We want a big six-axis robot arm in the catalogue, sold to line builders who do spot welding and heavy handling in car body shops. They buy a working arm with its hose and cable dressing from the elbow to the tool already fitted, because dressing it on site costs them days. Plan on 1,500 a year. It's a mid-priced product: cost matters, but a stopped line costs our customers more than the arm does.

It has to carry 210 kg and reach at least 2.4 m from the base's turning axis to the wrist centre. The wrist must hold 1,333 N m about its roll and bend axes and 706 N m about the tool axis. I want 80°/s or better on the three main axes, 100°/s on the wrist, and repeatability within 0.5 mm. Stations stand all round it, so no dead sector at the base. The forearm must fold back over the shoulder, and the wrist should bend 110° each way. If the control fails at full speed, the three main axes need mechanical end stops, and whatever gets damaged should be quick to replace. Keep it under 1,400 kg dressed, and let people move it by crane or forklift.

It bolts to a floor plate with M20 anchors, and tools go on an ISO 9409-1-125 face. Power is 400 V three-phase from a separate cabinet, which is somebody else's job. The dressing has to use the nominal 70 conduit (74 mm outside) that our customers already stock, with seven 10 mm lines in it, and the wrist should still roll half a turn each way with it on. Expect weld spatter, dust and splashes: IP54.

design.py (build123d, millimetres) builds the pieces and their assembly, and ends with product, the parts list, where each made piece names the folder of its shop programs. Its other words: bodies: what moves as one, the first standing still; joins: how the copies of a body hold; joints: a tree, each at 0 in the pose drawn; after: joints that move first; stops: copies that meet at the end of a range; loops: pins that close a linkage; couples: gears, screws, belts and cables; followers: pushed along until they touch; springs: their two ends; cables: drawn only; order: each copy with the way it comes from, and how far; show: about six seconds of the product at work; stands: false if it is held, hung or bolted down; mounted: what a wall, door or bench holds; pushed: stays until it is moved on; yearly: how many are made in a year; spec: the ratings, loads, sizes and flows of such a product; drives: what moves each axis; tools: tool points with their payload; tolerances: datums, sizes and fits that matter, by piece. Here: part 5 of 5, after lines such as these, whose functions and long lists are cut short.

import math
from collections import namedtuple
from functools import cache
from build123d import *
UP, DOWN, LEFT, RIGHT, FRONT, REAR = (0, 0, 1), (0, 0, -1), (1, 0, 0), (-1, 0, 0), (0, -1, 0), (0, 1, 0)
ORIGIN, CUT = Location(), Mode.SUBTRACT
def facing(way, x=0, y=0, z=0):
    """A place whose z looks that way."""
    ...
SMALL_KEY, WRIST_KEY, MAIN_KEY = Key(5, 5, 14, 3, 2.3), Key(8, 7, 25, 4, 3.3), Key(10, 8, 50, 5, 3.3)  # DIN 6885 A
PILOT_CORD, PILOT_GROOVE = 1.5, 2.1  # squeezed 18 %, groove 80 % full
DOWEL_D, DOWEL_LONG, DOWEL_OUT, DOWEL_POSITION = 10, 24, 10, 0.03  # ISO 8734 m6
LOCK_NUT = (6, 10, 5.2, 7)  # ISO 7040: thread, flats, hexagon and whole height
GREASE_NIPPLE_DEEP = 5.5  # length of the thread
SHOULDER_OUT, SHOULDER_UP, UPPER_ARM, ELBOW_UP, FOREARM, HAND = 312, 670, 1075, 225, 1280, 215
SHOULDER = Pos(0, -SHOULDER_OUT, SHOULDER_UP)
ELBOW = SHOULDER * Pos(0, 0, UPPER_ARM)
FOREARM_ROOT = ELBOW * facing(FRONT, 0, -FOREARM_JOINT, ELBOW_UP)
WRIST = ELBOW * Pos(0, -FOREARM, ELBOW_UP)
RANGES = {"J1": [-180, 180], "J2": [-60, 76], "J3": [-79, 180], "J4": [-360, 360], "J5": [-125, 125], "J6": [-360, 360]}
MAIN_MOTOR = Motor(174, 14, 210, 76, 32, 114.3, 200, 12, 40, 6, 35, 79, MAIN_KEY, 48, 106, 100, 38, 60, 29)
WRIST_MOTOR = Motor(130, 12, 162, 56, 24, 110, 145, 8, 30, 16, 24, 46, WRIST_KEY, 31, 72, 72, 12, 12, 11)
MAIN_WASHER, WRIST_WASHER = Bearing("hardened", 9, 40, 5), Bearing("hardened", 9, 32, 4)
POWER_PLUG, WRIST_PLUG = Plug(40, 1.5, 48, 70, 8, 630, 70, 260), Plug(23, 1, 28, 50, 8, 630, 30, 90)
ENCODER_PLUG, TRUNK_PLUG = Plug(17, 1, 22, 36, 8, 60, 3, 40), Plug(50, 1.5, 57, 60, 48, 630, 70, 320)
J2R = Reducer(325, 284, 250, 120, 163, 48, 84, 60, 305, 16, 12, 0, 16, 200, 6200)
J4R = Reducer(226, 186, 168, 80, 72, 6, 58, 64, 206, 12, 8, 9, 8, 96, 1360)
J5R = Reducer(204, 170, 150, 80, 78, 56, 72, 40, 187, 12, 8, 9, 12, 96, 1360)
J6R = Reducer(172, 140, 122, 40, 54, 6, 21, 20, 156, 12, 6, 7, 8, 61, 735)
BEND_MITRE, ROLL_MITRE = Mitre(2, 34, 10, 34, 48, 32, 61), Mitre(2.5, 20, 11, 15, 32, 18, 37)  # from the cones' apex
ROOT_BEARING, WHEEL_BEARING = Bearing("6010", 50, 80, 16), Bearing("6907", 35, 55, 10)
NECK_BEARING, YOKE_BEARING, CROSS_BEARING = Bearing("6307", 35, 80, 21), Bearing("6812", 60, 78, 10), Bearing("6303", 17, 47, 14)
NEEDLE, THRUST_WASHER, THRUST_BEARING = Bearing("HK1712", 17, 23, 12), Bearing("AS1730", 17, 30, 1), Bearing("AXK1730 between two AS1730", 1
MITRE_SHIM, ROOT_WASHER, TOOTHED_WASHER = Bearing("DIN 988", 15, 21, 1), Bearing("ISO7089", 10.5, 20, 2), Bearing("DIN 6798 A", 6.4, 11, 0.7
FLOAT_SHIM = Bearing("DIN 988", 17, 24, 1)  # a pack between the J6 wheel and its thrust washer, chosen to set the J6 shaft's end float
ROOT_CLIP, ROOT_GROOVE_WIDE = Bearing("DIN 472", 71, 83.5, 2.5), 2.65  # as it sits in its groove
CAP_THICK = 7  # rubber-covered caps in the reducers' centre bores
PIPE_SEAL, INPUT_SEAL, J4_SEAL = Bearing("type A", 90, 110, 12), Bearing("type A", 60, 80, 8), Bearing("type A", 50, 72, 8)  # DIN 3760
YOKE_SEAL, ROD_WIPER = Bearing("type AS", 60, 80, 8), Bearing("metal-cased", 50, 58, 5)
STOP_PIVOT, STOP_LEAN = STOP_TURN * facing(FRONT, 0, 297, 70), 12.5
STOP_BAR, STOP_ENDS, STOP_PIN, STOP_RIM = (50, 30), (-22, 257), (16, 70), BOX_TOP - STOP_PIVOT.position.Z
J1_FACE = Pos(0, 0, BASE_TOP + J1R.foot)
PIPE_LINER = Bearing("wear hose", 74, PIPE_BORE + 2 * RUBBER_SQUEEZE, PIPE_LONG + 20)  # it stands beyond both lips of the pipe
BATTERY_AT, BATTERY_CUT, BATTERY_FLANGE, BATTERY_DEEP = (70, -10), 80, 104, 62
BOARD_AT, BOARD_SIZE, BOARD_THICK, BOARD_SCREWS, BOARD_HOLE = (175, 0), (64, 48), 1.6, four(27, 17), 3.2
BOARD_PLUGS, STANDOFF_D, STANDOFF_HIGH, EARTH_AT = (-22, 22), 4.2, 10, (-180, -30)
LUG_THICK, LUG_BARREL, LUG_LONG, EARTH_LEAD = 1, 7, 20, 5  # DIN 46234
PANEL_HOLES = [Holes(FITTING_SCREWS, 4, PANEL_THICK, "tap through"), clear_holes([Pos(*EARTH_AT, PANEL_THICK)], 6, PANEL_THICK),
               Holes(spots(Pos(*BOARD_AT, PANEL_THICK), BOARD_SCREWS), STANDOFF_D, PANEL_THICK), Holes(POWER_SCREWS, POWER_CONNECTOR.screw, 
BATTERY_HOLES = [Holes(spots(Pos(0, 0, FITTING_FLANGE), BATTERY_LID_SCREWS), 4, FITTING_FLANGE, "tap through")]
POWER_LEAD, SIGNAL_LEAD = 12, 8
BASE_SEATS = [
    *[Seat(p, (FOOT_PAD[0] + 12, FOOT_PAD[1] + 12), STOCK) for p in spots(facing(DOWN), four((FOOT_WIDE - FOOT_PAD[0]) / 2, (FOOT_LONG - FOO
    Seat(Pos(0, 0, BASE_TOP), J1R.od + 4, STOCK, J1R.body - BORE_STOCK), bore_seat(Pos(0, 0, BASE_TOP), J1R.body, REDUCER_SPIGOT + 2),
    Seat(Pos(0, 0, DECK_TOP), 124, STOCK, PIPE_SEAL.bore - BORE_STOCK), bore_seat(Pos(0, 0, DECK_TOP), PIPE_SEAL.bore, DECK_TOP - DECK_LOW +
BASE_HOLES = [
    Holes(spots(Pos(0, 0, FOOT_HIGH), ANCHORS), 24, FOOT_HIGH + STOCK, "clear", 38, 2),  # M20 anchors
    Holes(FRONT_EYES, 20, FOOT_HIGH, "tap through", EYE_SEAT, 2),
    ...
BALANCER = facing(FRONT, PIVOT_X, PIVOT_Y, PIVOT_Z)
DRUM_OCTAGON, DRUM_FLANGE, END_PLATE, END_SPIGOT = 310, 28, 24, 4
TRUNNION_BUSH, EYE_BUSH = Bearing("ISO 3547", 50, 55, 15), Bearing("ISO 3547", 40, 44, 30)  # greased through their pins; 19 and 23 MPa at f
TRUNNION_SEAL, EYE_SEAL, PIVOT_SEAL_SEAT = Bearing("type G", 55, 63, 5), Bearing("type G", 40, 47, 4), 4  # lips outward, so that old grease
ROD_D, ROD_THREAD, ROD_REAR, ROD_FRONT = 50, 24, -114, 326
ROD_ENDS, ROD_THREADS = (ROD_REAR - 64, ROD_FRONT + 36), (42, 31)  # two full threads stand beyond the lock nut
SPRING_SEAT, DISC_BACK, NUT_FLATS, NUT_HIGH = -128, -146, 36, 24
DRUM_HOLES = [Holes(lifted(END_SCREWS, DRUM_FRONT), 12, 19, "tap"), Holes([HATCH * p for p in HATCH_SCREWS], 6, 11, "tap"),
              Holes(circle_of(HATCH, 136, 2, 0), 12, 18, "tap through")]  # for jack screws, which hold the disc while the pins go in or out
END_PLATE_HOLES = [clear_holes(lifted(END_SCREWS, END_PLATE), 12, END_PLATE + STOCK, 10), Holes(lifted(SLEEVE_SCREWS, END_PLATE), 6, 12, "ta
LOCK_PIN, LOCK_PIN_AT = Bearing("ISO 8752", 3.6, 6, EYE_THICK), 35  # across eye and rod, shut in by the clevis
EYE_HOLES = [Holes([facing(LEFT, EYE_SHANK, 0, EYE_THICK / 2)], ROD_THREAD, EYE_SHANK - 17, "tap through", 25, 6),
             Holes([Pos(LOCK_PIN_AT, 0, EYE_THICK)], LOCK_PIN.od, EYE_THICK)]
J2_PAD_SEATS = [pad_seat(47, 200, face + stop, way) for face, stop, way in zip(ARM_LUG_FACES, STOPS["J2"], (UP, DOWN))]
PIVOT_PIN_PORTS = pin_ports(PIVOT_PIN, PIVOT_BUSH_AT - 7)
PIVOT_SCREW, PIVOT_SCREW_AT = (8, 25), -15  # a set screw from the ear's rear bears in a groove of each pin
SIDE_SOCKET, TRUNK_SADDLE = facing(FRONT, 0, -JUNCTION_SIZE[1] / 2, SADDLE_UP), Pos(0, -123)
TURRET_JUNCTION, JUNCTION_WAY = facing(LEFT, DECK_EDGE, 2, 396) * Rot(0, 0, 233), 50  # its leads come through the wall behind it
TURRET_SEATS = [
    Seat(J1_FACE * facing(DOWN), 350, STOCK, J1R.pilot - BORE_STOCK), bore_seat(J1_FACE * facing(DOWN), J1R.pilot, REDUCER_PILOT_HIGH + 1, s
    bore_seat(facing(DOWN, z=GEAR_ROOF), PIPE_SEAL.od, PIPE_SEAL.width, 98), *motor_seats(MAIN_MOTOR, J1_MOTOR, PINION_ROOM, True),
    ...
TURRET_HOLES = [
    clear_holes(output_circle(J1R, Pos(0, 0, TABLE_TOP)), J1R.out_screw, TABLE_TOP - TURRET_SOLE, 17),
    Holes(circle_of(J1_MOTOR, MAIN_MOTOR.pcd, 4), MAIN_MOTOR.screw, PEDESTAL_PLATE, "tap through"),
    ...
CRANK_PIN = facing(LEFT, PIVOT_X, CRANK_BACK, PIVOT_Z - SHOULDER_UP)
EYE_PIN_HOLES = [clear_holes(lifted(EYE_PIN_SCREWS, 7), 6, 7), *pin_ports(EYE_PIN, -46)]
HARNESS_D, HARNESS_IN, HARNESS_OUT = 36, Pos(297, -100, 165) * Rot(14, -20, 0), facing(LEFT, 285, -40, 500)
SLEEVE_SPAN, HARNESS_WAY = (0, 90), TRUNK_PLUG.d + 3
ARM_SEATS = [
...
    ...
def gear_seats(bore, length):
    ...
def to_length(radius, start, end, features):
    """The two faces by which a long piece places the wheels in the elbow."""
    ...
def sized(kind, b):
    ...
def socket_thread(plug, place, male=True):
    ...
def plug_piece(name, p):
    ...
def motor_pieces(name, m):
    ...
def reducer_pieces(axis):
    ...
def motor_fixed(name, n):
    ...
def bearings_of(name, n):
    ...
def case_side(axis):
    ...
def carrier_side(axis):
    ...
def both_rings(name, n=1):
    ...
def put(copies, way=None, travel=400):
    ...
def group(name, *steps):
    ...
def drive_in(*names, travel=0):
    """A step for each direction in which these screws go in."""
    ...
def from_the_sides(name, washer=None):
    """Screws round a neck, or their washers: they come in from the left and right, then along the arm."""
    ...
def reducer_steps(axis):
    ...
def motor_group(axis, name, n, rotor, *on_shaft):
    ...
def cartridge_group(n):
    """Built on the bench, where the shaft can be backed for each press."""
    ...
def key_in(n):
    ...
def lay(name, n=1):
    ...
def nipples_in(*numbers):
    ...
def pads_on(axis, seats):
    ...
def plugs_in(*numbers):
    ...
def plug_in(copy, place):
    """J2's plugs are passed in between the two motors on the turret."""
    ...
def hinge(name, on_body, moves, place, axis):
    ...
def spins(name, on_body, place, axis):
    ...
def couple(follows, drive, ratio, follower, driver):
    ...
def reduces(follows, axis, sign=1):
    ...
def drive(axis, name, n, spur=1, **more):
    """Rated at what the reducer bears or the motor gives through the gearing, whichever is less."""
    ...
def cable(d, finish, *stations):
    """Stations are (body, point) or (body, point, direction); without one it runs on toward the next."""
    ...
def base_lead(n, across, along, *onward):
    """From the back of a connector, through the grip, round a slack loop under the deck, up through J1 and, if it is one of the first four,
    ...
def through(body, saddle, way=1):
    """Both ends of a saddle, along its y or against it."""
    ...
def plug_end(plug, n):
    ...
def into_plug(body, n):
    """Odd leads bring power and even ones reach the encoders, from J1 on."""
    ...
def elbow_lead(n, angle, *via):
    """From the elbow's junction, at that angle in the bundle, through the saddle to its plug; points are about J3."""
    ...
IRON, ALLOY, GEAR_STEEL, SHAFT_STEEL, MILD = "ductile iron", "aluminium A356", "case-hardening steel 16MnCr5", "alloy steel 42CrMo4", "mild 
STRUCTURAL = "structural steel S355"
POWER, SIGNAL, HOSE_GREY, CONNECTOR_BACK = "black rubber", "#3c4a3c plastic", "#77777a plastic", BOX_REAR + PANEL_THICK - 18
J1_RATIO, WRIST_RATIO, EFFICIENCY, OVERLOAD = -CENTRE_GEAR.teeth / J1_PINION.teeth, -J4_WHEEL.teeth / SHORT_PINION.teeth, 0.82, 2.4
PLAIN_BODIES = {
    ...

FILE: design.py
    "turret": [*first("Turret", "Pipe seal", "Input seal", "Harness junction", "J2 O-ring", "Turret O-ring", "J1 motor O-ring"), *carrier_side("J1"), *case_side("J2"), *every("Pivot pin", 2), *every("Pivot screw", 2),
               *[c for n in (1, 2) for c in motor_fixed("Main motor", n) + bearings_of("Main motor", n)], *every("Motor plug", 2), *every("Encoder plug", 2), *some("Grease nipple", 1, 9, 10),
               *first("Trunk plug", "Lead clamp"), "Harness saddle-3", *every("J2 stop pad", 2), "Grease plug-2"],
    "centre gear": first("Centre gear", "J1 reducer input"),
    "J1 rotor": first("Main motor rotor", "Main motor key", "J1 pinion", "J1 pinion washer"),
    "J2 rotor": ["Main motor rotor-2", "Main motor key-2", "J2 reducer input-1"],
    "upper arm": [*first("Upper arm", "Eye pin", "Harness sleeve", "Harness saddle"), *every("Hub sealing cap", 2), *every("Hub cover", 2), *carrier_side("J2"), *carrier_side("J3"),
                  *some("Grease nipple", 2, 3, 11)],
    "drum": [*first("Balancer drum", "Balancer end plate", "Balancer cover", "Guide sleeve", "Rod wiper", "Outer spring", "Middle spring", "Inner spring"), *every("Trunnion bush", 2),
             *every("Trunnion seal", 2), "Grease nipple-8"],
    "rod": first("Balancer rod", "Spring disc", "Rod nut", "Rod eye", "Eye bush", "Eye lock pin") + every("Eye seal", 2),
    "forearm": [*first("Elbow housing", "Forearm", "Root bearing outer ring", "J3 O-ring", "J4 O-ring", "Harness hood", "Box bracket", "Retractor tray", "Retractor lid",
                       "Return spring", "Outrigger", "Rear holder", "Conduit loop", "Grommet", "Root circlip", "J4 shaft seal", "Forearm O-ring"), *every("Wrist motor O-ring", 3),
                *case_side("J3"), *case_side("J4"), *motor_fixed("Main motor", 3), *bearings_of("Main motor", 3), *[c for n in (1, 2, 3) for c in motor_fixed("Wrist motor", n)],
                *bearings_of("Wrist motor", 1), *every("Wrist motor plug", 3), *some("Encoder plug", 3, 4, 5, 6), *every("Forearm washer", 12), *every("Collar half", 2), *every("Hose guide", 2),
                *first("Elbow junction", "Mark plate"), "Input seal-2", "Motor plug-3", "Trunk plug-2", *some("Harness saddle", 2, 4), *every("J3 stop pad", 2),
                *some("Lock nut", 2, 3), *some("Grease nipple", 4, 6), *some("Grease plug", 3, 6, 7)],
    "hose": [*first("Conduit run", "Spring slider"), *every("Wear ring half", len(WEAR_RINGS))],
    "J3 rotor": ["Main motor rotor-3", "Main motor key-3", "J3 reducer input-1"],
    "J4 shaft": [*first("J4 shaft", "J4 wheel", "J4 reducer input", "Root bearing inner ring", "Wheel bearing outer ring"), *some("Shaft key", 1, 2)],
    "J4 rotor": first("Wrist motor rotor", "Wrist motor key", "Long pinion", "Wrist pinion washer"),
    "wrist": [*first("Wrist body", "Yoke bearing outer ring", "Yoke seal", "Neck O-ring", "Barrel O-ring"), *every("Neck bearing outer ring", 2), *carrier_side("J4"), *carrier_side("J5"),
              "Grease nipple-5", *some("Grease plug", 4, 5), *first("Dowel", "Diamond dowel")],
    "J5 input": ["J5 reducer input-1", "J5 mitre gear-2", "Shaft key-11"],
    "J5 shaft": [*first("J5 shaft", "J5 wheel", "J5 mitre gear", "Wheel bearing inner ring", "Bearing spacer", "Mitre spacer"), *every("Neck bearing inner ring", 2), *every("Needle bearing", 4), *some("Shaft key", 3, 4)],
    # The wrist axes are coupled: J4 turns the J5 and J6 motors too, and J5 the J6 motor. Each rotor has one pair of bearings and one turn;
    # here that turn is summed over hinges in a row, with the bearings and thrust washers as the bodies between them
    "J5 motor bearings": bearings_of("Wrist motor", 2),
    "J5 rotor": ["Wrist motor rotor-2", "Wrist motor key-2", "Short pinion-1", "Wrist pinion washer-2"],
    "head": [*first("Wrist head", "Gear cover", "Wrist cap", "Yoke bearing inner ring", "J5 O-ring", "J6 O-ring", "Cap O-ring", "Gear cover gasket"), *some("Grease plug", 8, 9, 10, 11), *every("Bearing cartridge", 2),
             "Grease nipple-7", *every("Cross bearing outer ring", 4), *case_side("J5"), *case_side("J6")],
    "J6 input": ["J6 reducer input-1", "J6 mitre gear-4", "Mitre shim-3", "Shaft key-12"],
    **{f"cross shaft {n}": [f"Cross shaft-{n}", f"Head gear-{n}", f"J6 mitre gear-{n + 1}", f"Mitre shim-{n}", *some("Cross bearing inner ring", 2 * n - 1, 2 * n), *some("Shaft key", 5 + 2 * n, 6 + 2 * n)] for n in (1, 2)},
    "thrust washers": first("Thrust washer", "Thrust bearing"),
    "J6 shaft": [*first("J6 shaft", "J6 wheel", "J6 mitre gear", "End float shim"), *some("Shaft key", 5, 6)],
    "J6 motor front bearing": ["Wrist motor bearing-5"],
    "J6 motor rear bearing": ["Wrist motor bearing-6"],
    "J6 rotor": ["Wrist motor rotor-3", "Wrist motor key-3", "Short pinion-2", "Wrist pinion washer-3"],
    "flange": [*first("Tool flange", "Flange cover", "Flange cover screw", "Flange clamp", "Clamp strap", "Hose post", "End holder", "Post screw", "Post pin", "J6 sealing cap"), "Dowel-2", "Diamond dowel-2",
               "Grommet-2", *every("Line coupling", len(LINES)), *carrier_side("J6")],
}

product = {
    "name": "Six-axis industrial robot arm, 210 kg payload, with dress pack",
    "yearly": 1500,
    "pieces": {
        **made("Base", IRON, YELLOW, BASE_HOLES), **made("Turret", IRON, YELLOW, TURRET_HOLES), **made("Upper arm", IRON, YELLOW, ARM_HOLES),

        **made("Elbow housing", IRON, YELLOW, ELBOW_HOLES), **made("Forearm", ALLOY, YELLOW, FOREARM_HOLES),
        **made("Wrist body", IRON, YELLOW, WRIST_HOLES), **made("Wrist head", IRON, YELLOW, HEAD_HOLES), **made("Tool flange", "steel C45", YELLOW, TOOL_HOLES),
        **made("Hub cover", MILD, YELLOW), **made("Flange cover", MILD, YELLOW), **made("Gear cover", MILD, YELLOW), **made("Wrist cap", ALLOY, YELLOW), **made("Collar half", "PA6", HOSE_GREY),
        **made("Cable pipe", "steel C45", "blackened steel"), **made("Gear cover gasket", "rubber NBR", "black rubber"), **made("Panel gasket", "foam", "black rubber"),
        **made("Cable grip", "rubber EPDM", "black rubber"), **made("Stop lever", STRUCTURAL, "blackened steel"), **made("Mark plate", MILD, YELLOW),
        **made("J2 stop pad", "aluminium 1050-H14", YELLOW), **made("J3 stop pad", "aluminium 1050-H14", YELLOW),
        **{k: v for name in ("J1 pinion", "Centre gear", "Long pinion", "Short pinion", "J4 wheel", "J5 wheel", "J6 wheel", "Head gear") for k, v in made(name, GEAR_STEEL, "oiled steel").items()},
        **made("J4 shaft", SHAFT_STEEL, "oiled steel"), **made("J5 shaft", SHAFT_STEEL, "oiled steel"),
        **made("J6 shaft", "hardened shaft steel", "oiled steel"), **made("Cross shaft", SHAFT_STEEL, "oiled steel"),
        **made("Bearing cartridge", "steel C45", "blackened steel"), **made("Bearing spacer", "steel C45", "oiled steel"), **made("Mitre spacer", "steel C45", "oiled steel"),
        **made("Balancer drum", IRON, YELLOW, DRUM_HOLES), **made("Balancer end plate", IRON, YELLOW, END_PLATE_HOLES), **made("Balancer cover", MILD, YELLOW),
        **made("Balancer rod", "hardened shaft steel", "chrome", threads=[thread(ROD_THREAD, facing(DOWN, z=ROD_ENDS[0]), ROD_THREADS[0], True), thread(ROD_THREAD, Pos(0, 0, ROD_ENDS[1]), ROD_THREADS[1], True)]),
        **made("Guide sleeve", "phosphor bronze", "bronze"), **made("Spring disc", "steel C45", "blackened steel"), **made("Rod eye", "steel C45", "blackened steel", EYE_HOLES),
        **made("Eye pin", SHAFT_STEEL, "blackened steel", EYE_PIN_HOLES), **made("Pivot pin", SHAFT_STEEL, YELLOW, PIVOT_PIN_PORTS),
        # The balancer's three are hot-coiled silicon-chromium steel, shot-peened and preset; they work between 480 and 845 MPa
        **{k: v for name in ("Outer", "Middle", "Inner", "Return") for k, v in made(f"{name} spring", "spring steel", "blackened steel").items()},
        **made("Connector panel", MILD, YELLOW, PANEL_HOLES), **made("Side plate", MILD, YELLOW), **made("Battery board", "FR4", "green"),
        **made("Harness hood", STRUCTURAL, YELLOW, HOOD_HOLES), **made("Box bracket", "aluminium 6061-T6", "aluminium", BRACKET_HOLES),
        **made("Retractor tray", STRUCTURAL, BLACK, TRAY_HOLES), **made("Retractor lid", "steel DC01", BLACK), **made("Outrigger", STRUCTURAL, "zinc steel", OUTRIGGER_HOLES),
        **made("Flange clamp", STRUCTURAL, "#38383c paint", CLAMP_HOLES), **made("Clamp strap", STRUCTURAL, "#38383c paint"), **made("Hose post", MILD, "#505254 paint"),
        **motor_pieces("Main motor", MAIN_MOTOR), **motor_pieces("Wrist motor", WRIST_MOTOR),
        **{k: v for axis in REDUCERS for k, v in reducer_pieces(axis).items()},
        **{k: v for name, (b, _) in BEARINGS.items() for side in ("inner", "outer")
           for k, v in bought(f"{name} {side} ring", sized("ball bearing" if b in (NECK_BEARING, CROSS_BEARING, YOKE_BEARING) else "sealed ball bearing", b), "bearing steel", "ground steel").items()},
        **{k: v for axis, g in (("J5", BEND_MITRE), ("J6", ROLL_MITRE))
           for k, v in bought(f"{axis} mitre gear", f"carburised mitre gear, module {g.module}, {g.teeth} teeth, bored {g.bore} H7 with keyway 5", "alloy steel", "blackened steel").items()},
        **bought("Shaft key", "parallel key DIN6885 A {} x {} x {}, steel C45".format(*SMALL_KEY), "steel C45", STEEL), **bought("Mitre shim", sized("shim ring", MITRE_SHIM), "steel", STEEL),
        **bought("Needle bearing", sized("drawn cup needle bearing", NEEDLE), "bearing steel", STEEL), **bought("Thrust washer", sized("thrust washer", THRUST_WASHER), "bearing steel", STEEL),
        **bought("Thrust bearing", sized("needle thrust bearing", THRUST_BEARING), "bearing steel", STEEL), **bought("End float shim", sized("shim ring", FLOAT_SHIM), "steel", STEEL),
        **{k: v for name, b in (("J1", MAIN_WASHER), ("Wrist", WRIST_WASHER)) for k, v in bought(f"{name} pinion washer", sized("shaft end washer,", b), "steel C45", "blackened steel").items()},
        **bought("Root circlip", f"bore circlip DIN 472 {ROOT_BEARING.od} x {ROOT_CLIP.width}", "spring steel", "blackened steel", flexible=True),
        **bought("J4 shaft seal", sized("rotary shaft seal", J4_SEAL), "rubber NBR", "black rubber"),
        **bought("Yoke seal", sized("rotary shaft seal", YOKE_SEAL), "rubber NBR", "black rubber"), **bought("Rod wiper", sized("rod wiper seal,", ROD_WIPER), "rubber NBR", "black rubber"),
        **{k: v for name, (d, _) in PILOT_RINGS.items() for k, v in bought(name, f"O-ring {d:.0f} x {PILOT_CORD}, NBR", "rubber NBR", "black rubber").items()},
        **{k: v for name, r in (("Hub", J2R), ("J6", J6R)) for k, v in bought(f"{name} sealing cap", f"rubber-covered end cap {r.shaft} x {CAP_THICK}", "rubber NBR", "black rubber").items()},
        **bought("Harness sleeve", f"slit rubber cable sleeve {HARNESS_D}", "rubber NBR", YELLOW), **bought("Harness saddle", f"hinged, padded cable saddle {HARNESS_D}", "PA6", "black plastic"),
        **bought("Dowel", f"hardened dowel pin ISO 8734, {DOWEL_D} m6 x {DOWEL_LONG}", "bearing steel", "ground steel"), "Lock nut": {"bought": f"ISO7040 M{LOCK_NUT[0]}"},
        **bought("Diamond dowel", f"hardened diamond locating pin, {DOWEL_D} m6 x {DOWEL_LONG}, head f7", "bearing steel", "ground steel"),
        **bought("Stop pin", "hardened dowel pin with drawing thread ISO 8735, {} m6 x {}".format(*STOP_PIN), "bearing steel", "ground steel"),
        **{k: v for name, b in (("Eye lock pin", LOCK_PIN), ("Post pin", POST_PIN)) for k, v in bought(name, f"spring pin {b.name}, {b.od} x {b.width}", "spring steel", "blackened steel").items()},
        "Pivot screw": {"bought": "ISO4026 M{}x{}".format(*PIVOT_SCREW)}, "Forearm washer": {"bought": f"{ROOT_WASHER.name} M10", "finish": YELLOW},  # 300 HV
        **bought("Toothed washer", sized("serrated lock washer", TOOTHED_WASHER), "spring steel", "zinc steel"), **bought("Earth lug", "ring terminal DIN 46234, M6, 6 mm2", "copper", "zinc steel"),
        **{k: v for name, b in (("Eye", EYE_BUSH), ("Trunnion", TRUNNION_BUSH)) for k, v in bought(f"{name} bush", sized("wrapped CuSn8 bush with grease pockets,", b), "bronze", "bronze").items()},
        **{k: v for name, b in (("Eye", EYE_SEAL), ("Trunnion", TRUNNION_SEAL)) for k, v in bought(f"{name} seal", sized("rotary shaft seal", b), "rubber NBR", "black rubber").items()},
        **bought("Pipe seal", sized("rotary shaft seal", PIPE_SEAL), "rubber NBR", "black rubber"), **bought("Input seal", sized("rotary shaft seal", INPUT_SEAL), "rubber FKM", "black rubber"),
        **bought("Rod nut", "all-metal lock nut ISO 7042 M24", "steel", "zinc steel", threads=[thread(ROD_THREAD, Pos(0, 0, NUT_HIGH), NUT_HIGH)]),
        **bought("Grease nipple", "grease nipple M6, DIN 71412 A, straight", "zinc steel", "zinc steel", 3.1, threads=[thread(6, ORIGIN, GREASE_NIPPLE_DEEP, True)]),
        "Flange cover screw": {"bought": "ISO10642 M{}x{}".format(*TOOL_COVER_SCREW), "finish": YELLOW},
        "Grease plug": {"bought": "ISO4026 M6x8"}, "Standoff": {"bought": f"STANDOFF M3x{STANDOFF_HIGH}"},
        **plug_piece("Motor plug", POWER_PLUG), **plug_piece("Wrist motor plug", WRIST_PLUG), **plug_piece("Encoder plug", ENCODER_PLUG), **plug_piece("Trunk plug", TRUNK_PLUG),
        **bought("Power connector", "modular bulkhead connector size 32B, 690 V: 10 poles 70 A, 8 poles 40 A, 12 brake poles and earth", "aluminium", "grey paint", 750),
        **bought("Signal connector", "heavy-duty bulkhead connector size 16B, 40 poles, 250 V 10 A", "aluminium", "grey paint", 320),
        **bought("Battery box", "panel battery holder for four D cells, 6 V, with brass inserts", "ABS", "black plastic", 160, BATTERY_HOLES),
        **bought("Battery lid", "lid with contacts for the battery holder", "ABS", "black plastic", 40), **bought("Encoder cell", "alkaline D cell LR20, 1.5 V", "steel", "zinc steel", 140),
        **{k: v for name, side in (("Harness junction", "back"), ("Elbow junction", "side"))
           for k, v in bought(name, f"harness breakout box with a socket, and strain reliefs in its {side}, 690 V 70 A", "PA6", YELLOW, 450, threads=[socket_thread(TRUNK_PLUG, SIDE_SOCKET)]).items()},
        **bought("Lead clamp", f"hinged, padded four-way cable clamp, 2 x {POWER_LEAD} and 2 x {SIGNAL_LEAD}", "PA6", YELLOW),
        **bought("Pipe liner", sized("polyurethane", PIPE_LINER), "TPU", "black rubber"),
        **bought("Conduit loop", "robot conduit, nominal 70, first 1.1 m", "PA12", HOSE_GREY), **bought("Conduit run", "robot conduit, nominal 70, last 1.5 m", "PA12", HOSE_GREY),
        **bought("Hose guide", "slide bush for conduit 70", "PA6", "black plastic", holes=GUIDE_HOLES),
        **bought("Wear ring half", "wear ring for conduit 70, two halves that clip together", "PA6", "black plastic"), **bought("Spring slider", "clip-on spring seat for conduit 70", "PA6", "black plastic"),
        **bought("Rear holder", "end clamp for conduit 70", "PA6", "black plastic", holes=HOLDER_HOLES),
        **bought("End holder", "ball-joint end clamp for conduit 70, with post clamp 30 and cross hole 6", "PA6", "black plastic", holes=END_HOLDER_HOLES),
        "Post screw": {"bought": "ISO4026 M{}x{}".format(*POST_SCREW), "finish": "zinc steel"},
        **bought("Grommet", "seven-hole strain relief grommet 62", "rubber NBR", "black rubber"), **bought("Line coupling", "line coupling 10 for air and signals", "steel", "blackened steel"),
        **{name: {"bought": f"{s.standard} M{s.d}x{s.length}", "finish": s.finish} for name, s in SCREWS.items()},
    },
    "bodies": {body: copies + [c for name, s in SCREWS.items() if s.body == body for c in every(name)] for body, copies in PLAIN_BODIES.items()},
    "joins": [
        *[[a, b, "press"] for a, b in [
            first("Cable pipe", "Base"), first("Pipe liner", "Cable pipe"), first("Pipe seal", "Turret"), first("Input seal", "Turret"), ("Input seal-2", "Elbow housing-1"),
            *[first(f"{axis} wheel", f"{axis} shaft") for axis in SHAFTS], first("Stop pin", "Base"), first("Eye lock pin", "Rod eye"), first("Eye lock pin", "Balancer rod"),
            first("J5 mitre gear", "J5 shaft"), ("J5 mitre gear-2", "J5 reducer input-1"), first("J6 mitre gear", "J6 shaft"), ("J6 mitre gear-4", "J6 reducer input-1"),
            first("Root bearing inner ring", "J4 shaft"), first("Root bearing outer ring", "Forearm"), first("J4 shaft seal", "Forearm"),
            first("Wheel bearing outer ring", "J4 wheel"), first("Yoke bearing outer ring", "Wrist body"),  # their inner rings float endwise
            first("Yoke seal", "Wrist body"), first("Rod wiper", "Guide sleeve"), *[(c, "J5 shaft-1") for c in every("Needle bearing", len(NEEDLES))],
            first("Hub sealing cap", "J2 reducer carrier"), ("Hub sealing cap-2", "J3 reducer carrier-1"), first("J6 sealing cap", "J6 reducer carrier"),
            *[pair for name in ("Dowel", "Diamond dowel") for pair in zip(every(name, 2), first("Wrist body", "Tool flange"))],
            first("Cable grip", "Base"), first("Harness sleeve", "Upper arm"),
            first("Eye bush", "Rod eye"), first("Grommet", "Rear holder"), ("Grommet-2", "End holder-1"), first("Post pin", "Hose post"), first("Post pin", "End holder"),
            *[pair for n in (1, 2) for pair in [
                (f"Neck bearing inner ring-{n}", "J5 shaft-1"), (f"Head gear-{n}", f"Cross shaft-{n}"),
                (f"J6 mitre gear-{n + 1}", f"Cross shaft-{n}"), (f"Trunnion bush-{n}", "Balancer drum-1"), (f"Trunnion seal-{n}", "Balancer drum-1"), (f"Eye seal-{n}", "Rod eye-1")]],
            *[(f"Cross bearing {side} ring-{n}", f"{seat}-{(n + 1) // 2}") for n in (1, 2, 3, 4) for side, seat in (("inner", "Cross shaft"), ("outer", "Bearing cartridge"))],
            *[(c, "Grommet-2") for c in every("Line coupling", len(LINES))], *[(c, "Connector panel-1") for c in every("Standoff", 4)]]],
        *[[*first(a, b), "clamp"] for a, b in (("Conduit loop", "Rear holder"), ("Spring slider", "Conduit run"), ("Flange clamp", "Tool flange"), ("Clamp strap", "Tool flange"), ("End holder", "Hose post"))],
        *[[c, "Conduit run-1", "clamp"] for c in every("Wear ring half", len(WEAR_RINGS))],
        [*first("Hose post", "Flange clamp"), "weld"],  # MAG, along both sides of the slot
    ],
    "joints": [
        hinge("J1", "base", "turret", J1_FACE, UP), hinge("J2", "turret", "upper arm", REDUCERS["J2"][1], LEFT), hinge("J3", "upper arm", "forearm", REDUCERS["J3"][1], RIGHT),
        hinge("J4", "forearm", "wrist", REDUCERS["J4"][1], FRONT), hinge("J5", "wrist", "head", WRIST, LEFT), hinge("J6", "head", "flange", REDUCERS["J6"][1], FRONT),
        hinge("stop lever", "base", "stop lever", STOP_PIVOT, way_of(STOP_PIVOT)) | {"range": [0, 2 * STOP_LEAN]},
        hinge("balancer swing", "turret", "drum", BALANCER, LEFT),
        {"name": "balancer stroke", "type": "slide", "on": "drum", "moves": "rod", "at": point(END_PLATE_AT), "axis": list(FRONT)},
        # The wrist draws the hose out as J4 to J6 turn, and the loop shortens by as much; here the run slides stiff and the loop stays
        {"name": "hose stroke", "type": "slide", "on": "forearm", "moves": "hose", "at": point(HOSE), "axis": list(FRONT), "range": [0, HOSE_STROKE], "after": {"J5": 90}},
        spins("centre gear", "turret", J1_FACE, UP), spins("J1 rotor", "turret", MAINS[0], UP), spins("J2 rotor", "turret", MAINS[1], LEFT), spins("J3 rotor", "forearm", MAINS[2], LEFT),
        spins("J4 shaft", "forearm", FOREARM_ROOT, FRONT), spins("J4 rotor", "forearm", SMALLS[0], FRONT),
        spins("J5 input", "head", REDUCERS["J5"][1], LEFT), spins("J5 shaft", "wrist", NECK_FLOOR, FRONT),
        spins("J5 motor bearings", "forearm", SMALLS[1], FRONT), spins("J5 rotor", "J5 motor bearings", SMALLS[1], FRONT),
        spins("J6 input", "head", REDUCERS["J6"][1], FRONT), spins("cross shaft 2", "head", CROSS_SHAFTS[1], LEFT), spins("cross shaft 1", "head", CROSS_SHAFTS[0], LEFT),
        spins("thrust washers", "wrist", NECK_FLOOR, FRONT), spins("J6 shaft", "thrust washers", NECK_FLOOR, FRONT),
        spins("J6 motor front bearing", "forearm", SMALLS[2], FRONT), spins("J6 motor rear bearing", "J6 motor front bearing", SMALLS[2], FRONT),
        spins("J6 rotor", "J6 motor rear bearing", SMALLS[2], FRONT),
    ],
    "stops": [{"joint": "hose stroke", "at": 0, "between": first("Spring slider", "Hose guide")}, {"joint": "hose stroke", "at": HOSE_STROKE, "between": first("Spring slider", "Stop screw")},
              *[{"joint": "stop lever", "at": at, "between": first("Stop lever", "Base")} for at in (0, 2 * STOP_LEAN)]],
    "followers": [{"joint": "stop lever", "between": first("Stop lever", "Turret"), "pushed": True}],
    "loops": [{"between": ["rod", "upper arm"], "at": point(SHOULDER * CRANK_PIN), "axis": list(LEFT)}],
    "couples": [
        reduces("centre gear", "J1"), couple("J1 rotor", "centre gear", J1_RATIO, "J1 pinion-1", "Centre gear-1"),
        reduces("J2 rotor", "J2"), reduces("J3 rotor", "J3"),
        reduces("J4 shaft", "J4"), couple("J4 rotor", "J4 shaft", WRIST_RATIO, "Long pinion-1", "J4 wheel-1"),
        reduces("J5 input", "J5", -1), couple("J5 shaft", "J5 input", 1 / J5R.ratio - 1, "J5 mitre gear-1", "J5 mitre gear-2"),
        couple("J5 motor bearings", "J4", WRIST_RATIO, "Short pinion-1", "J5 wheel-1"), couple("J5 rotor", "J5 shaft", WRIST_RATIO, "Short pinion-1", "J5 wheel-1"),
        reduces("J6 input", "J6"), couple("cross shaft 2", "J6 input", -1, "J6 mitre gear-3", "J6 mitre gear-4"), couple("cross shaft 1", "cross shaft 2", -1, "Head gear-1", "Head gear-2"),
        couple("thrust washers", "J5", 1, "J6 mitre gear-1", "J6 mitre gear-2"), couple("J6 shaft", "cross shaft 1", 1, "J6 mitre gear-1", "J6 mitre gear-2"),
        *[couple(follows, lead, WRIST_RATIO, "Short pinion-2", "J6 wheel-1")
          for follows, lead in (("J6 motor front bearing", "J4"), ("J6 motor rear bearing", "thrust washers"), ("J6 rotor", "J6 shaft"))],
    ],
    "springs": [*[{"copy": copy, "from": ["drum", point(END_PLATE_AT * Pos(0, 0, -END_SPIGOT))], "to": ["rod", point(BALANCER * Pos(0, 0, SPRING_SEAT))]} for copy in first("Outer spring", "Middle spring", "Inner spring")],
                {"copy": "Return spring-1", "from": ["forearm", point(HOSE * Pos(0, SLIDER_AT - RETURN_FITTED))], "to": ["hose", point(HOSE * Pos(0, SLIDER_AT))]}],
    # Holding 210 kg with the full wrist moment takes at most 6100 N m at J2, after the balancer, and 5300 N m at J3.
    "drives": [drive("J1", "Main motor", 1, J1_RATIO), drive("J2", "Main motor", 2), drive("J3", "Main motor", 3),
               drive("J4", "Wrist motor", 1, WRIST_RATIO), drive("J5", "Wrist motor", 2, WRIST_RATIO, **{"with": "J4"}),
               drive("J6", "Wrist motor", 3, WRIST_RATIO, **{"with": "J5"})],  # the J6 motor turns with J4 as well
    "tools": [{"on": "Tool flange-1", "at": point(WRIST * Pos(0, -HAND)), "payload_kg": 210}],
    # Rails, all from the control cabinet, whose two-channel stop circuit cuts the first two:
    #   motors    400 V three-phase from six amplifiers; J1 to J3 23 A (55 A peak, 4 mm2, 70 A contacts), J4 to J6 8 A (22 A peak, 1.5 mm2, 30 A contacts); power connector
    #   brakes    24 V, 1 A each, from the brake output; a pair in each motor's power lead
    #   encoders  5 V, 0.3 A each, with a serial pair to each axis's input; signal connector
    #   back-up   6 V, 0.3 mA from the four cells, through the battery board to the signal connector and every encoder lead
    #   earth     6 mm2 from the power connector to a screw of its own in the base, and to the panel's stud; a core in each motor's power lead
    # J1 and J2 have leads of their own (1 to 4). The six leads through J1 are torsion cable for 360 degrees a metre, and twist by 240 at most.
    # J3 to J6 (5 to 12) share a trunk from the turret's junction to the elbow's: eight flexing leads, loose in a braided sleeve, with a plug at each end
    # that passes through the upper arm. Its loops at J2 and J3 are clamped at both ends, and keep a radius of 150 or more, 12 diameters of its thickest leads.
    "cables": [
        base_lead(1, -22, 8, ("turret", (-36, 32, 486)), ("turret", (-110, 106, 488)), into_plug("turret", 1)),
        base_lead(2, -19, 21, ("turret", (-32, 55, 486)), ("turret", (-116, 124, 478)), into_plug("turret", 2)),
        base_lead(3, -22, -8, ("turret", (-30, -50, 550)), ("turret", (-48, -112, 625)), ("turret", (-88, -178, 674)), into_plug("turret", 3)),
        base_lead(4, -19, -21, ("turret", (-40, -66, 530)), ("turret", (-74, -135, 590)), ("turret", (-122, -200, 638)), into_plug("turret", 4)),
        base_lead(5, 11, 10, ("turret", (71, 11, 452)), ("turret", (225, 10, 406)), ("turret", point(Pos(0, 8) * TURRET_JUNCTION), LEFT)),
        base_lead(6, 14, -14, ("turret", (67, -14, 429)), ("turret", (220, -12, 398)), ("turret", point(Pos(0, -12) * TURRET_JUNCTION), LEFT)),
        cable(HARNESS_D, YELLOW, ("turret", point(plug_end(TRUNK_PLUG, 0)), way_of(plug_end(TRUNK_PLUG, 0))), *through("turret", SADDLES[2], -1),
              ("upper arm", point(SHOULDER * Pos(380, 7, -44)), (-0.24, -0.65, 0.72)),
              *[("upper arm", point(SHOULDER * HARNESS_IN * Pos(0, 0, z)), way_of(HARNESS_IN)) for z in SLEEVE_SPAN],
              ("upper arm", point(SHOULDER * Pos(254, -106, 375)), (0.22, 0.45, 1)), ("upper arm", point(SHOULDER * Pos(314, -44, 510)), (0.62, 0.2, 1)), *through("upper arm", SADDLES[0]),
              ("upper arm", point(ELBOW * Pos(417, 41, -228)), (0.56, 0.49, 0.66)), ("upper arm", point(ELBOW * Pos(534, 65, -48)), (0.28, -0.29, 0.91)),
              ("forearm", point(ELBOW * Pos(510, -63, 124)), (-0.49, -0.72, 0.49)), *through("forearm", SADDLES[3]),
              ("forearm", point(plug_end(TRUNK_PLUG, 1)), way_of(plug_end(TRUNK_PLUG, 1) * OVER))),
        elbow_lead(5, 315, (109, 96, 135), (49, 167, 65), (-12, 136, 21)), elbow_lead(6, 0, (112, 120, 140), (62, 182, 30), (-20, 128, -22)),
        elbow_lead(7, 45, (102, 150, 151), (111, 173, 236)), elbow_lead(8, 90, (89, 90, 196), (62, 102, 232)),
        elbow_lead(9, 135, (65, 112, 190), (1, 153, 227)), elbow_lead(10, 180, (36, 84, 186), (-56, 124, 226)),
        elbow_lead(11, 225, (73, 105, 165), (6, 143, 139)), elbow_lead(12, 270, (66, 127, 145), (-40, 160, 110)),
        cable(4, POWER, ("base", point(BATTERY * Pos(BATTERY_CUT / 2 - 0.5, 10, -40)), RIGHT), ("base", point(BOARD * Pos(BOARD_PLUGS[0], 0, BOARD_THICK)), REAR)),
        cable(4, SIGNAL, ("base", point(BOARD * Pos(BOARD_PLUGS[1], 0, BOARD_THICK)), FRONT), ("base", (-150, 352, 160)), ("base", (0, 356, 160)), ("base", (28, CONNECTOR_BACK, 146), REAR)),
        *[cable(EARTH_LEAD, "#5a9a30 plastic", ("base", (x, CONNECTOR_BACK, 146), FRONT), ("base", via), ("base", point(lug), way_of(lug)))
          for x, via, lug in zip((140, 118), ((168, 362, 148), (134, 362, 138)), [p * facing(RIGHT, LUG_LONG, 0, TOOTHED_WASHER.width + LUG_BARREL / 2) for p in EARTHS])],
        cable(HOSE_D, HOSE_GREY, ("hose", point(HOSE_BENDS[-1]), way_of(HOSE_BENDS[-1])), ("flange", point(HOSE_END * Pos(0, 0, -80)), way_of(HOSE_END)), ("flange", point(HOSE_END), way_of(HOSE_END))),
    ],
    "order": [
        # J1
        put("Base-1"), put("Stop lever-1", Plane(STOP_PIVOT * Rot(0, 0, -STOP_LEAN)).y_dir, 250), put("Stop pin-1", way_of(STOP_PIVOT * OVER), 160),
        put("Cable pipe-1", UP), put("Pipe liner-1", UP), group("J1 reducer", *reducer_steps("J1")), put("@J1 reducer", UP), *drive_in("J1 case screw"),
        put("Centre gear-1", UP), *drive_in("Centre gear screw"),
        group("turret", put("Turret-1"), put("Pipe seal-1", DOWN), put("Input seal-1", RIGHT), lay("Turret O-ring"), lay("J1 motor O-ring")), put("@turret", UP), *drive_in("Turret screw", travel=600),
        motor_group("J1", "Main motor", 1, MAIN_ROTORS[0], "J1 pinion-1", "J1 pinion washer-1"), put("@J1 motor", UP, 600), *drive_in("J1 motor screw"),
        put("Lead clamp-1", LEFT, 150), {"put": every("Lead clamp screw"), "path": [[120, 0, 0], [0, 0, 600]]}, put("Harness junction-1", LEFT), *drive_in("Turret junction screw"),
        *pads_on("J2", J2_PAD_SEATS), *nipples_in(1), *plugs_in(1, 2),
        # J2
        group("J2 reducer", *reducer_steps("J2")), put("@J2 reducer", LEFT, 500), *drive_in("J2 case screw"), put("Hub sealing cap-1", LEFT, 60), *nipples_in(2),
        group("upper arm", put("Upper arm-1"), put("Harness sleeve-1", way_of(HARNESS_IN * OVER))), put("@upper arm", LEFT), *drive_in("J2 hub screw"),
        motor_group("J2", "Main motor", 2, MAIN_ROTORS[1]), put("@J2 motor", RIGHT), *drive_in("J2 motor screw"),
        # The balancer is closed in a press and its eye is screwed on; two jack screws hold its preload while it is pinned in, before the cover goes on.
        group("rod", put("Balancer rod-1"), put("Spring disc-1", REAR, 100), put("Rod nut-1", REAR, 100)),

        group("eye", put("Rod eye-1"), put("Eye bush-1", LEFT, 60), put("Eye seal-1", LEFT, 60), put("Eye seal-2", RIGHT, 60)),
        group("balancer", put("Balancer drum-1"), put("Trunnion bush-1", RIGHT, 60), put("Trunnion bush-2", LEFT, 60), put("Trunnion seal-1", RIGHT, 60), put("Trunnion seal-2", LEFT, 60),
              put("@rod", FRONT, 600), put("Inner spring-1", FRONT, 600),
              put("Middle spring-1", FRONT, 600), put("Outer spring-1", FRONT, 600), put("Balancer end plate-1", FRONT), *drive_in("End plate screw"), put("Guide sleeve-1", FRONT), *drive_in("Sleeve screw"),
              put("Rod wiper-1", FRONT, 100), *nipples_in(8), put("@eye", FRONT, 100), put("Eye lock pin-1", LEFT, 60)),
        put("@balancer", REAR, 700), put("Pivot pin-1", RIGHT), put("Pivot pin-2", LEFT), put(every("Pivot screw", 2), REAR, 60), put("Eye pin-1", LEFT), *drive_in("Eye pin screw"),
        put("Balancer cover-1", REAR, 60), *drive_in("Hatch screw"), *nipples_in(9, 10, 11),
        # J3
        group("J3 reducer", *reducer_steps("J3")),
        group("elbow", put("Elbow housing-1"), put("Input seal-2", RIGHT), put("@J3 reducer", LEFT), *drive_in("J3 case screw"),
              put("Hub sealing cap-2", LEFT, 60), *nipples_in(3, 4), *plugs_in(3, 6), put("Harness saddle-2", UP, 100), *drive_in("Lead saddle screw"), *pads_on("J3", J3_PAD_SEATS)),
        put("@elbow", RIGHT), *drive_in("J3 hub screw"), motor_group("J3", "Main motor", 3, MAIN_ROTORS[2]), put("@J3 motor", RIGHT), *drive_in("J3 motor screw"),
        # forearm with its three shafts
        group("J4 reducer", *reducer_steps("J4")),
        group("shafts", put("J5 shaft-1"), *[put(f"Needle bearing-{n}", way, 120) for n, way in ((2, REAR), (1, REAR), (4, FRONT), (3, FRONT))], put("J6 shaft-1", REAR, 1200),
              put(both_rings("Neck bearing", 1), FRONT), put("Bearing spacer-1", FRONT), put(both_rings("Neck bearing", 2), FRONT), put("Mitre spacer-1", FRONT), key_in(4), put("J5 mitre gear-1", FRONT, 60),
              put("Thrust bearing-1", FRONT, 60), {"put": ["Shaft key-6"], "path": [[4, 0, 0], [0, -60, 0]]}, put("J6 mitre gear-1", FRONT, 60)),
        group("forearm", put("Forearm-1"), put(both_rings("Root bearing"), REAR, 60), put("Root circlip-1", REAR, 60), put("J4 shaft-1", FRONT, 900),
              put("J4 shaft seal-1", FRONT, 100),  # back first, over a fitting sleeve that covers the keyway
              {"put": ["Shaft key-2"], "path": [[4, 0, 0], [0, -60, 0]]}, put("@J4 reducer", FRONT), *drive_in("J4 case screw"),
              {"put": ["Shaft key-1"], "path": [[4, 0, 0], [0, 60, 0]]}, put("J4 wheel-1", REAR, 100), put(both_rings("Wheel bearing"), REAR, 60), put("@shafts", FRONT, 1200),
              key_in(3), put("J5 wheel-1", REAR, 100), put("Thrust washer-1", REAR, 60), put("End float shim-1", REAR, 60), key_in(5), put("J6 wheel-1", REAR, 60)),
        lay("Forearm O-ring"), put("@forearm", FRONT), *from_the_sides("Forearm screw", "Forearm washer"), *from_the_sides("Forearm screw"),
        *[step for n, (axis, pinion) in enumerate(zip(SHAFTS, ("Long pinion-1", "Short pinion-1", "Short pinion-2")), 1)
          for step in (motor_group(axis, "Wrist motor", n, SMALL_ROTORS[n - 1], pinion, f"Wrist pinion washer-{n}"), lay("Wrist motor O-ring", n), put(f"@{axis} motor", REAR))],
        *drive_in("Wrist motor screw"),
        # wrist
        group("wrist body", put("Wrist body-1"), lay("Neck O-ring")), put("@wrist body", FRONT), *from_the_sides("Wrist screw"), put(both_rings("Yoke bearing"), LEFT, 100), put("Yoke seal-1", LEFT, 60),
        *nipples_in(5, 6), *plugs_in(4, 5, 7), put(first("Dowel", "Diamond dowel"), RIGHT, 60), lay("Barrel O-ring"),
        put("Collar half-1", LEFT), put("Collar half-2", RIGHT), *drive_in("Collar screw"), put("Mark plate-1", RIGHT, 30), *drive_in("Mark plate screw"), put("Wrist head-1", FRONT),
        group("J5 reducer", *reducer_steps("J5"), {"put": ["Shaft key-11"], "path": [list(Vector(way_of(SMALL_KEYS[10])) * 4), [60, 0, 0]]}, put("J5 mitre gear-2", LEFT, 60)),
        put("@J5 reducer", RIGHT), *drive_in("J5 carrier screw", "J5 case screw"),
        group("cap", put("Wrist cap-1"), lay("Cap O-ring")), put("@cap", RIGHT), *plugs_in(8, 9, 10, 11), *nipples_in(7), *drive_in("Cap screw"),
        cartridge_group(1), put("@cartridge 1", LEFT), cartridge_group(2), put("@cartridge 2", LEFT), *drive_in("Cartridge screw"),
        put("Gear cover gasket-1", LEFT), put("Gear cover-1", LEFT), *drive_in("Gear cover screw"),
        group("J6 reducer", *reducer_steps("J6"), put("Mitre shim-3", REAR, 60), key_in(12), put("J6 mitre gear-4", REAR, 60)),
        put("@J6 reducer", FRONT), *drive_in("J6 case screw"), put("J6 sealing cap-1", FRONT, 60),
        group("flange", put("Tool flange-1"), put(["Dowel-2", "Diamond dowel-2"], REAR, 60)), put("@flange", FRONT, 60), *drive_in("Flange screw"),
        put("Flange cover-1", FRONT, 60), put("Flange cover screw-1", FRONT, 30),
        # harness, covers and panel
        put("Harness hood-1", LEFT), *drive_in("Hood screw"), put("Elbow junction-1", DOWN, 100), *drive_in("Elbow junction screw", travel=100),
        *[plug_in(f"{name}-{n}", p) for name, places in zip(("Motor plug", "Wrist motor plug", "Encoder plug", "Trunk plug"), PLUGS.values()) for n, p in enumerate(places, 1)],
        put("Toothed washer-2", REAR, 80), put("Earth lug-2", REAR, 80), *drive_in("Base earth screw", travel=80),
        put(some("Harness saddle", 1, 3), LEFT, 100), put("Harness saddle-4", DOWN, 100), *drive_in("Saddle screw", "Turret saddle screw", "Hood saddle screw", travel=100),
        put(every("Hub cover", 2), LEFT), *drive_in("Hub cover screw"), put("Cable grip-1", REAR), put("Panel gasket-1", REAR),
        group("panel", put("Connector panel-1"), put(every("Standoff", 4), REAR, 30), put("Battery board-1", FRONT, 30), *drive_in("Board screw"),
              put(first("Power connector", "Signal connector", "Battery box"), REAR, 100), *drive_in("Fitting screw", "Power connector screw", "Earth screw"),
              put("Toothed washer-1", FRONT, 30), put("Earth lug-1", FRONT, 30), put("Lock nut-1", FRONT, 30)),
        put("@panel", REAR), *drive_in("Panel screw"), put(every("Encoder cell", 4), REAR, 100), put("Battery lid-1", REAR, 60), *drive_in("Battery lid screw"),
        put("Side plate-1", RIGHT, 60), *drive_in("Side plate screw"),
        # dress pack
        group("retractor", put("Retractor tray-1"), put("Outrigger-1", DOWN, 60), *drive_in("Outrigger screw"), put("Hose guide-1", REAR, 60),
              {"put": ["Hose guide-2"], "path": [[0, 30, 0], [0, 0, 200]]}, *drive_in("Guide screw"), *drive_in("Stop screw", travel=200), put(some("Lock nut", 2, 3), DOWN, 30),
              put("Rear holder-1", UP, 200), *drive_in("Holder screw")),
        put("Box bracket-1", UP, 100), put("@retractor", UP), *drive_in("Bracket screw"),
        put("Spring slider-1", UP, 200), put("Return spring-1", UP, 200),
        put("Conduit run-1", FRONT, 700), *[put(f"Wear ring half-{n}", Plane(p).y_dir, 60) for n, p in enumerate(WEAR_RINGS, 1)],
        put("Conduit loop-1", REAR, 200), put("Grommet-1", FRONT, 60), put("Retractor lid-1", UP), *drive_in("Lid screw"),
        group("post", put("Flange clamp-1"), put("Hose post-1", way_of(POST), 100)), put("@post", Plane(CLAMP).y_dir, 200), put("Clamp strap-1", -Plane(CLAMP).y_dir, 200),
        *drive_in("Pinch screw"), put("End holder-1", way_of(POST), 100), put("Post pin-1", way_of(POST_TOP * POST_PIN_AT), 100), put("Post screw-1", way_of(POST_TOP * POST_SCREW_AT), 30),
        put("Grommet-2", way_of(HOSE_END), 60), put(every("Line coupling", len(LINES)), way_of(HOSE_END), 60),
    ],
    "show": [{"move": dict(zip([*RANGES, "hose stroke"], pose)), "seconds": seconds} for pose, seconds in [
        ((40, 42, -3, 0, 45, 20, 150), 1.5), ((30, -30, -12, 25, 10, -25, 30), 1.4), ((-55, 10, 20, -25, 25, 40, 90), 1.5), ((-55, 40, -10, 0, 40, -20, 140), 1), ((0, 0, 0, 0, 0, 0, 0), 1.3)]],
    "tolerances": {"Wrist body": dowelled(J5R, J5_FACE, *pilots(s for s in WRIST_SEATS if s.size != J5R.pilot)),
                   "Tool flange": dowelled(J6R, ORIGIN, *[{"at": [d / 2, 0, TOOL_THICK - TOOL_SPIGOT / 2], "size": fit} for d, fit in ((TOOL_RECESS[0], "H7"), (TOOL_D, "h8"))]),
                   "J5 reducer carrier": dowelled(J5R, ORIGIN, side=-1), "J6 reducer carrier": dowelled(J6R, ORIGIN, side=-1),
                   "J5 reducer input": {"features": [gear_seat(BEND_MITRE.bore, J5_KEY_AT)]}, "J6 reducer input": {"features": [gear_seat(ROLL_MITRE.bore, J6_KEY_AT)]},
                   "Cross shaft": {"features": gear_seats(ROLL_MITRE.bore, CROSS_LONG)},
                   "J5 shaft": to_length((NEEDLE.od + BEND_MITRE.bore) / 4, 0, SHAFT_LONG["J5"], gear_seats(BEND_MITRE.bore, SHAFT_LONG["J5"])),
                   "J6 shaft": to_length((NEEDLE.bore + ROLL_MITRE.bore) / 4, *J6_SHOULDERS, gear_seats(ROLL_MITRE.bore, SHAFT_LONG["J6"])),
                   "Forearm": to_length((J4R.body + J4R.pcd) / 4, 0, FOREARM_LONG, pilots(FOREARM_SEATS)),
                   **{name: {"features": pilots(seats)} for name, seats in (("Base", BASE_SEATS), ("Turret", TURRET_SEATS), ("Upper arm", ARM_SEATS),
                                                                            ("Elbow housing", ELBOW_SEATS), ("Wrist head", HEAD_SEATS))}},
    "stands": False, "mounted": ["Base-1"],
    "spec": {"grams": 1265000, "volts": 400, "watts": 3000, "ip": 54, "mates": [["Tool flange-1", "PCD 125"]],  # 1,240 kg, and an estimated 25 kg of dress pack
             "loads": [{"joint": axis, "newton_metres": moment} for axis, moment in (("J4", 1333), ("J5", 1333), ("J6", 706))]},
}
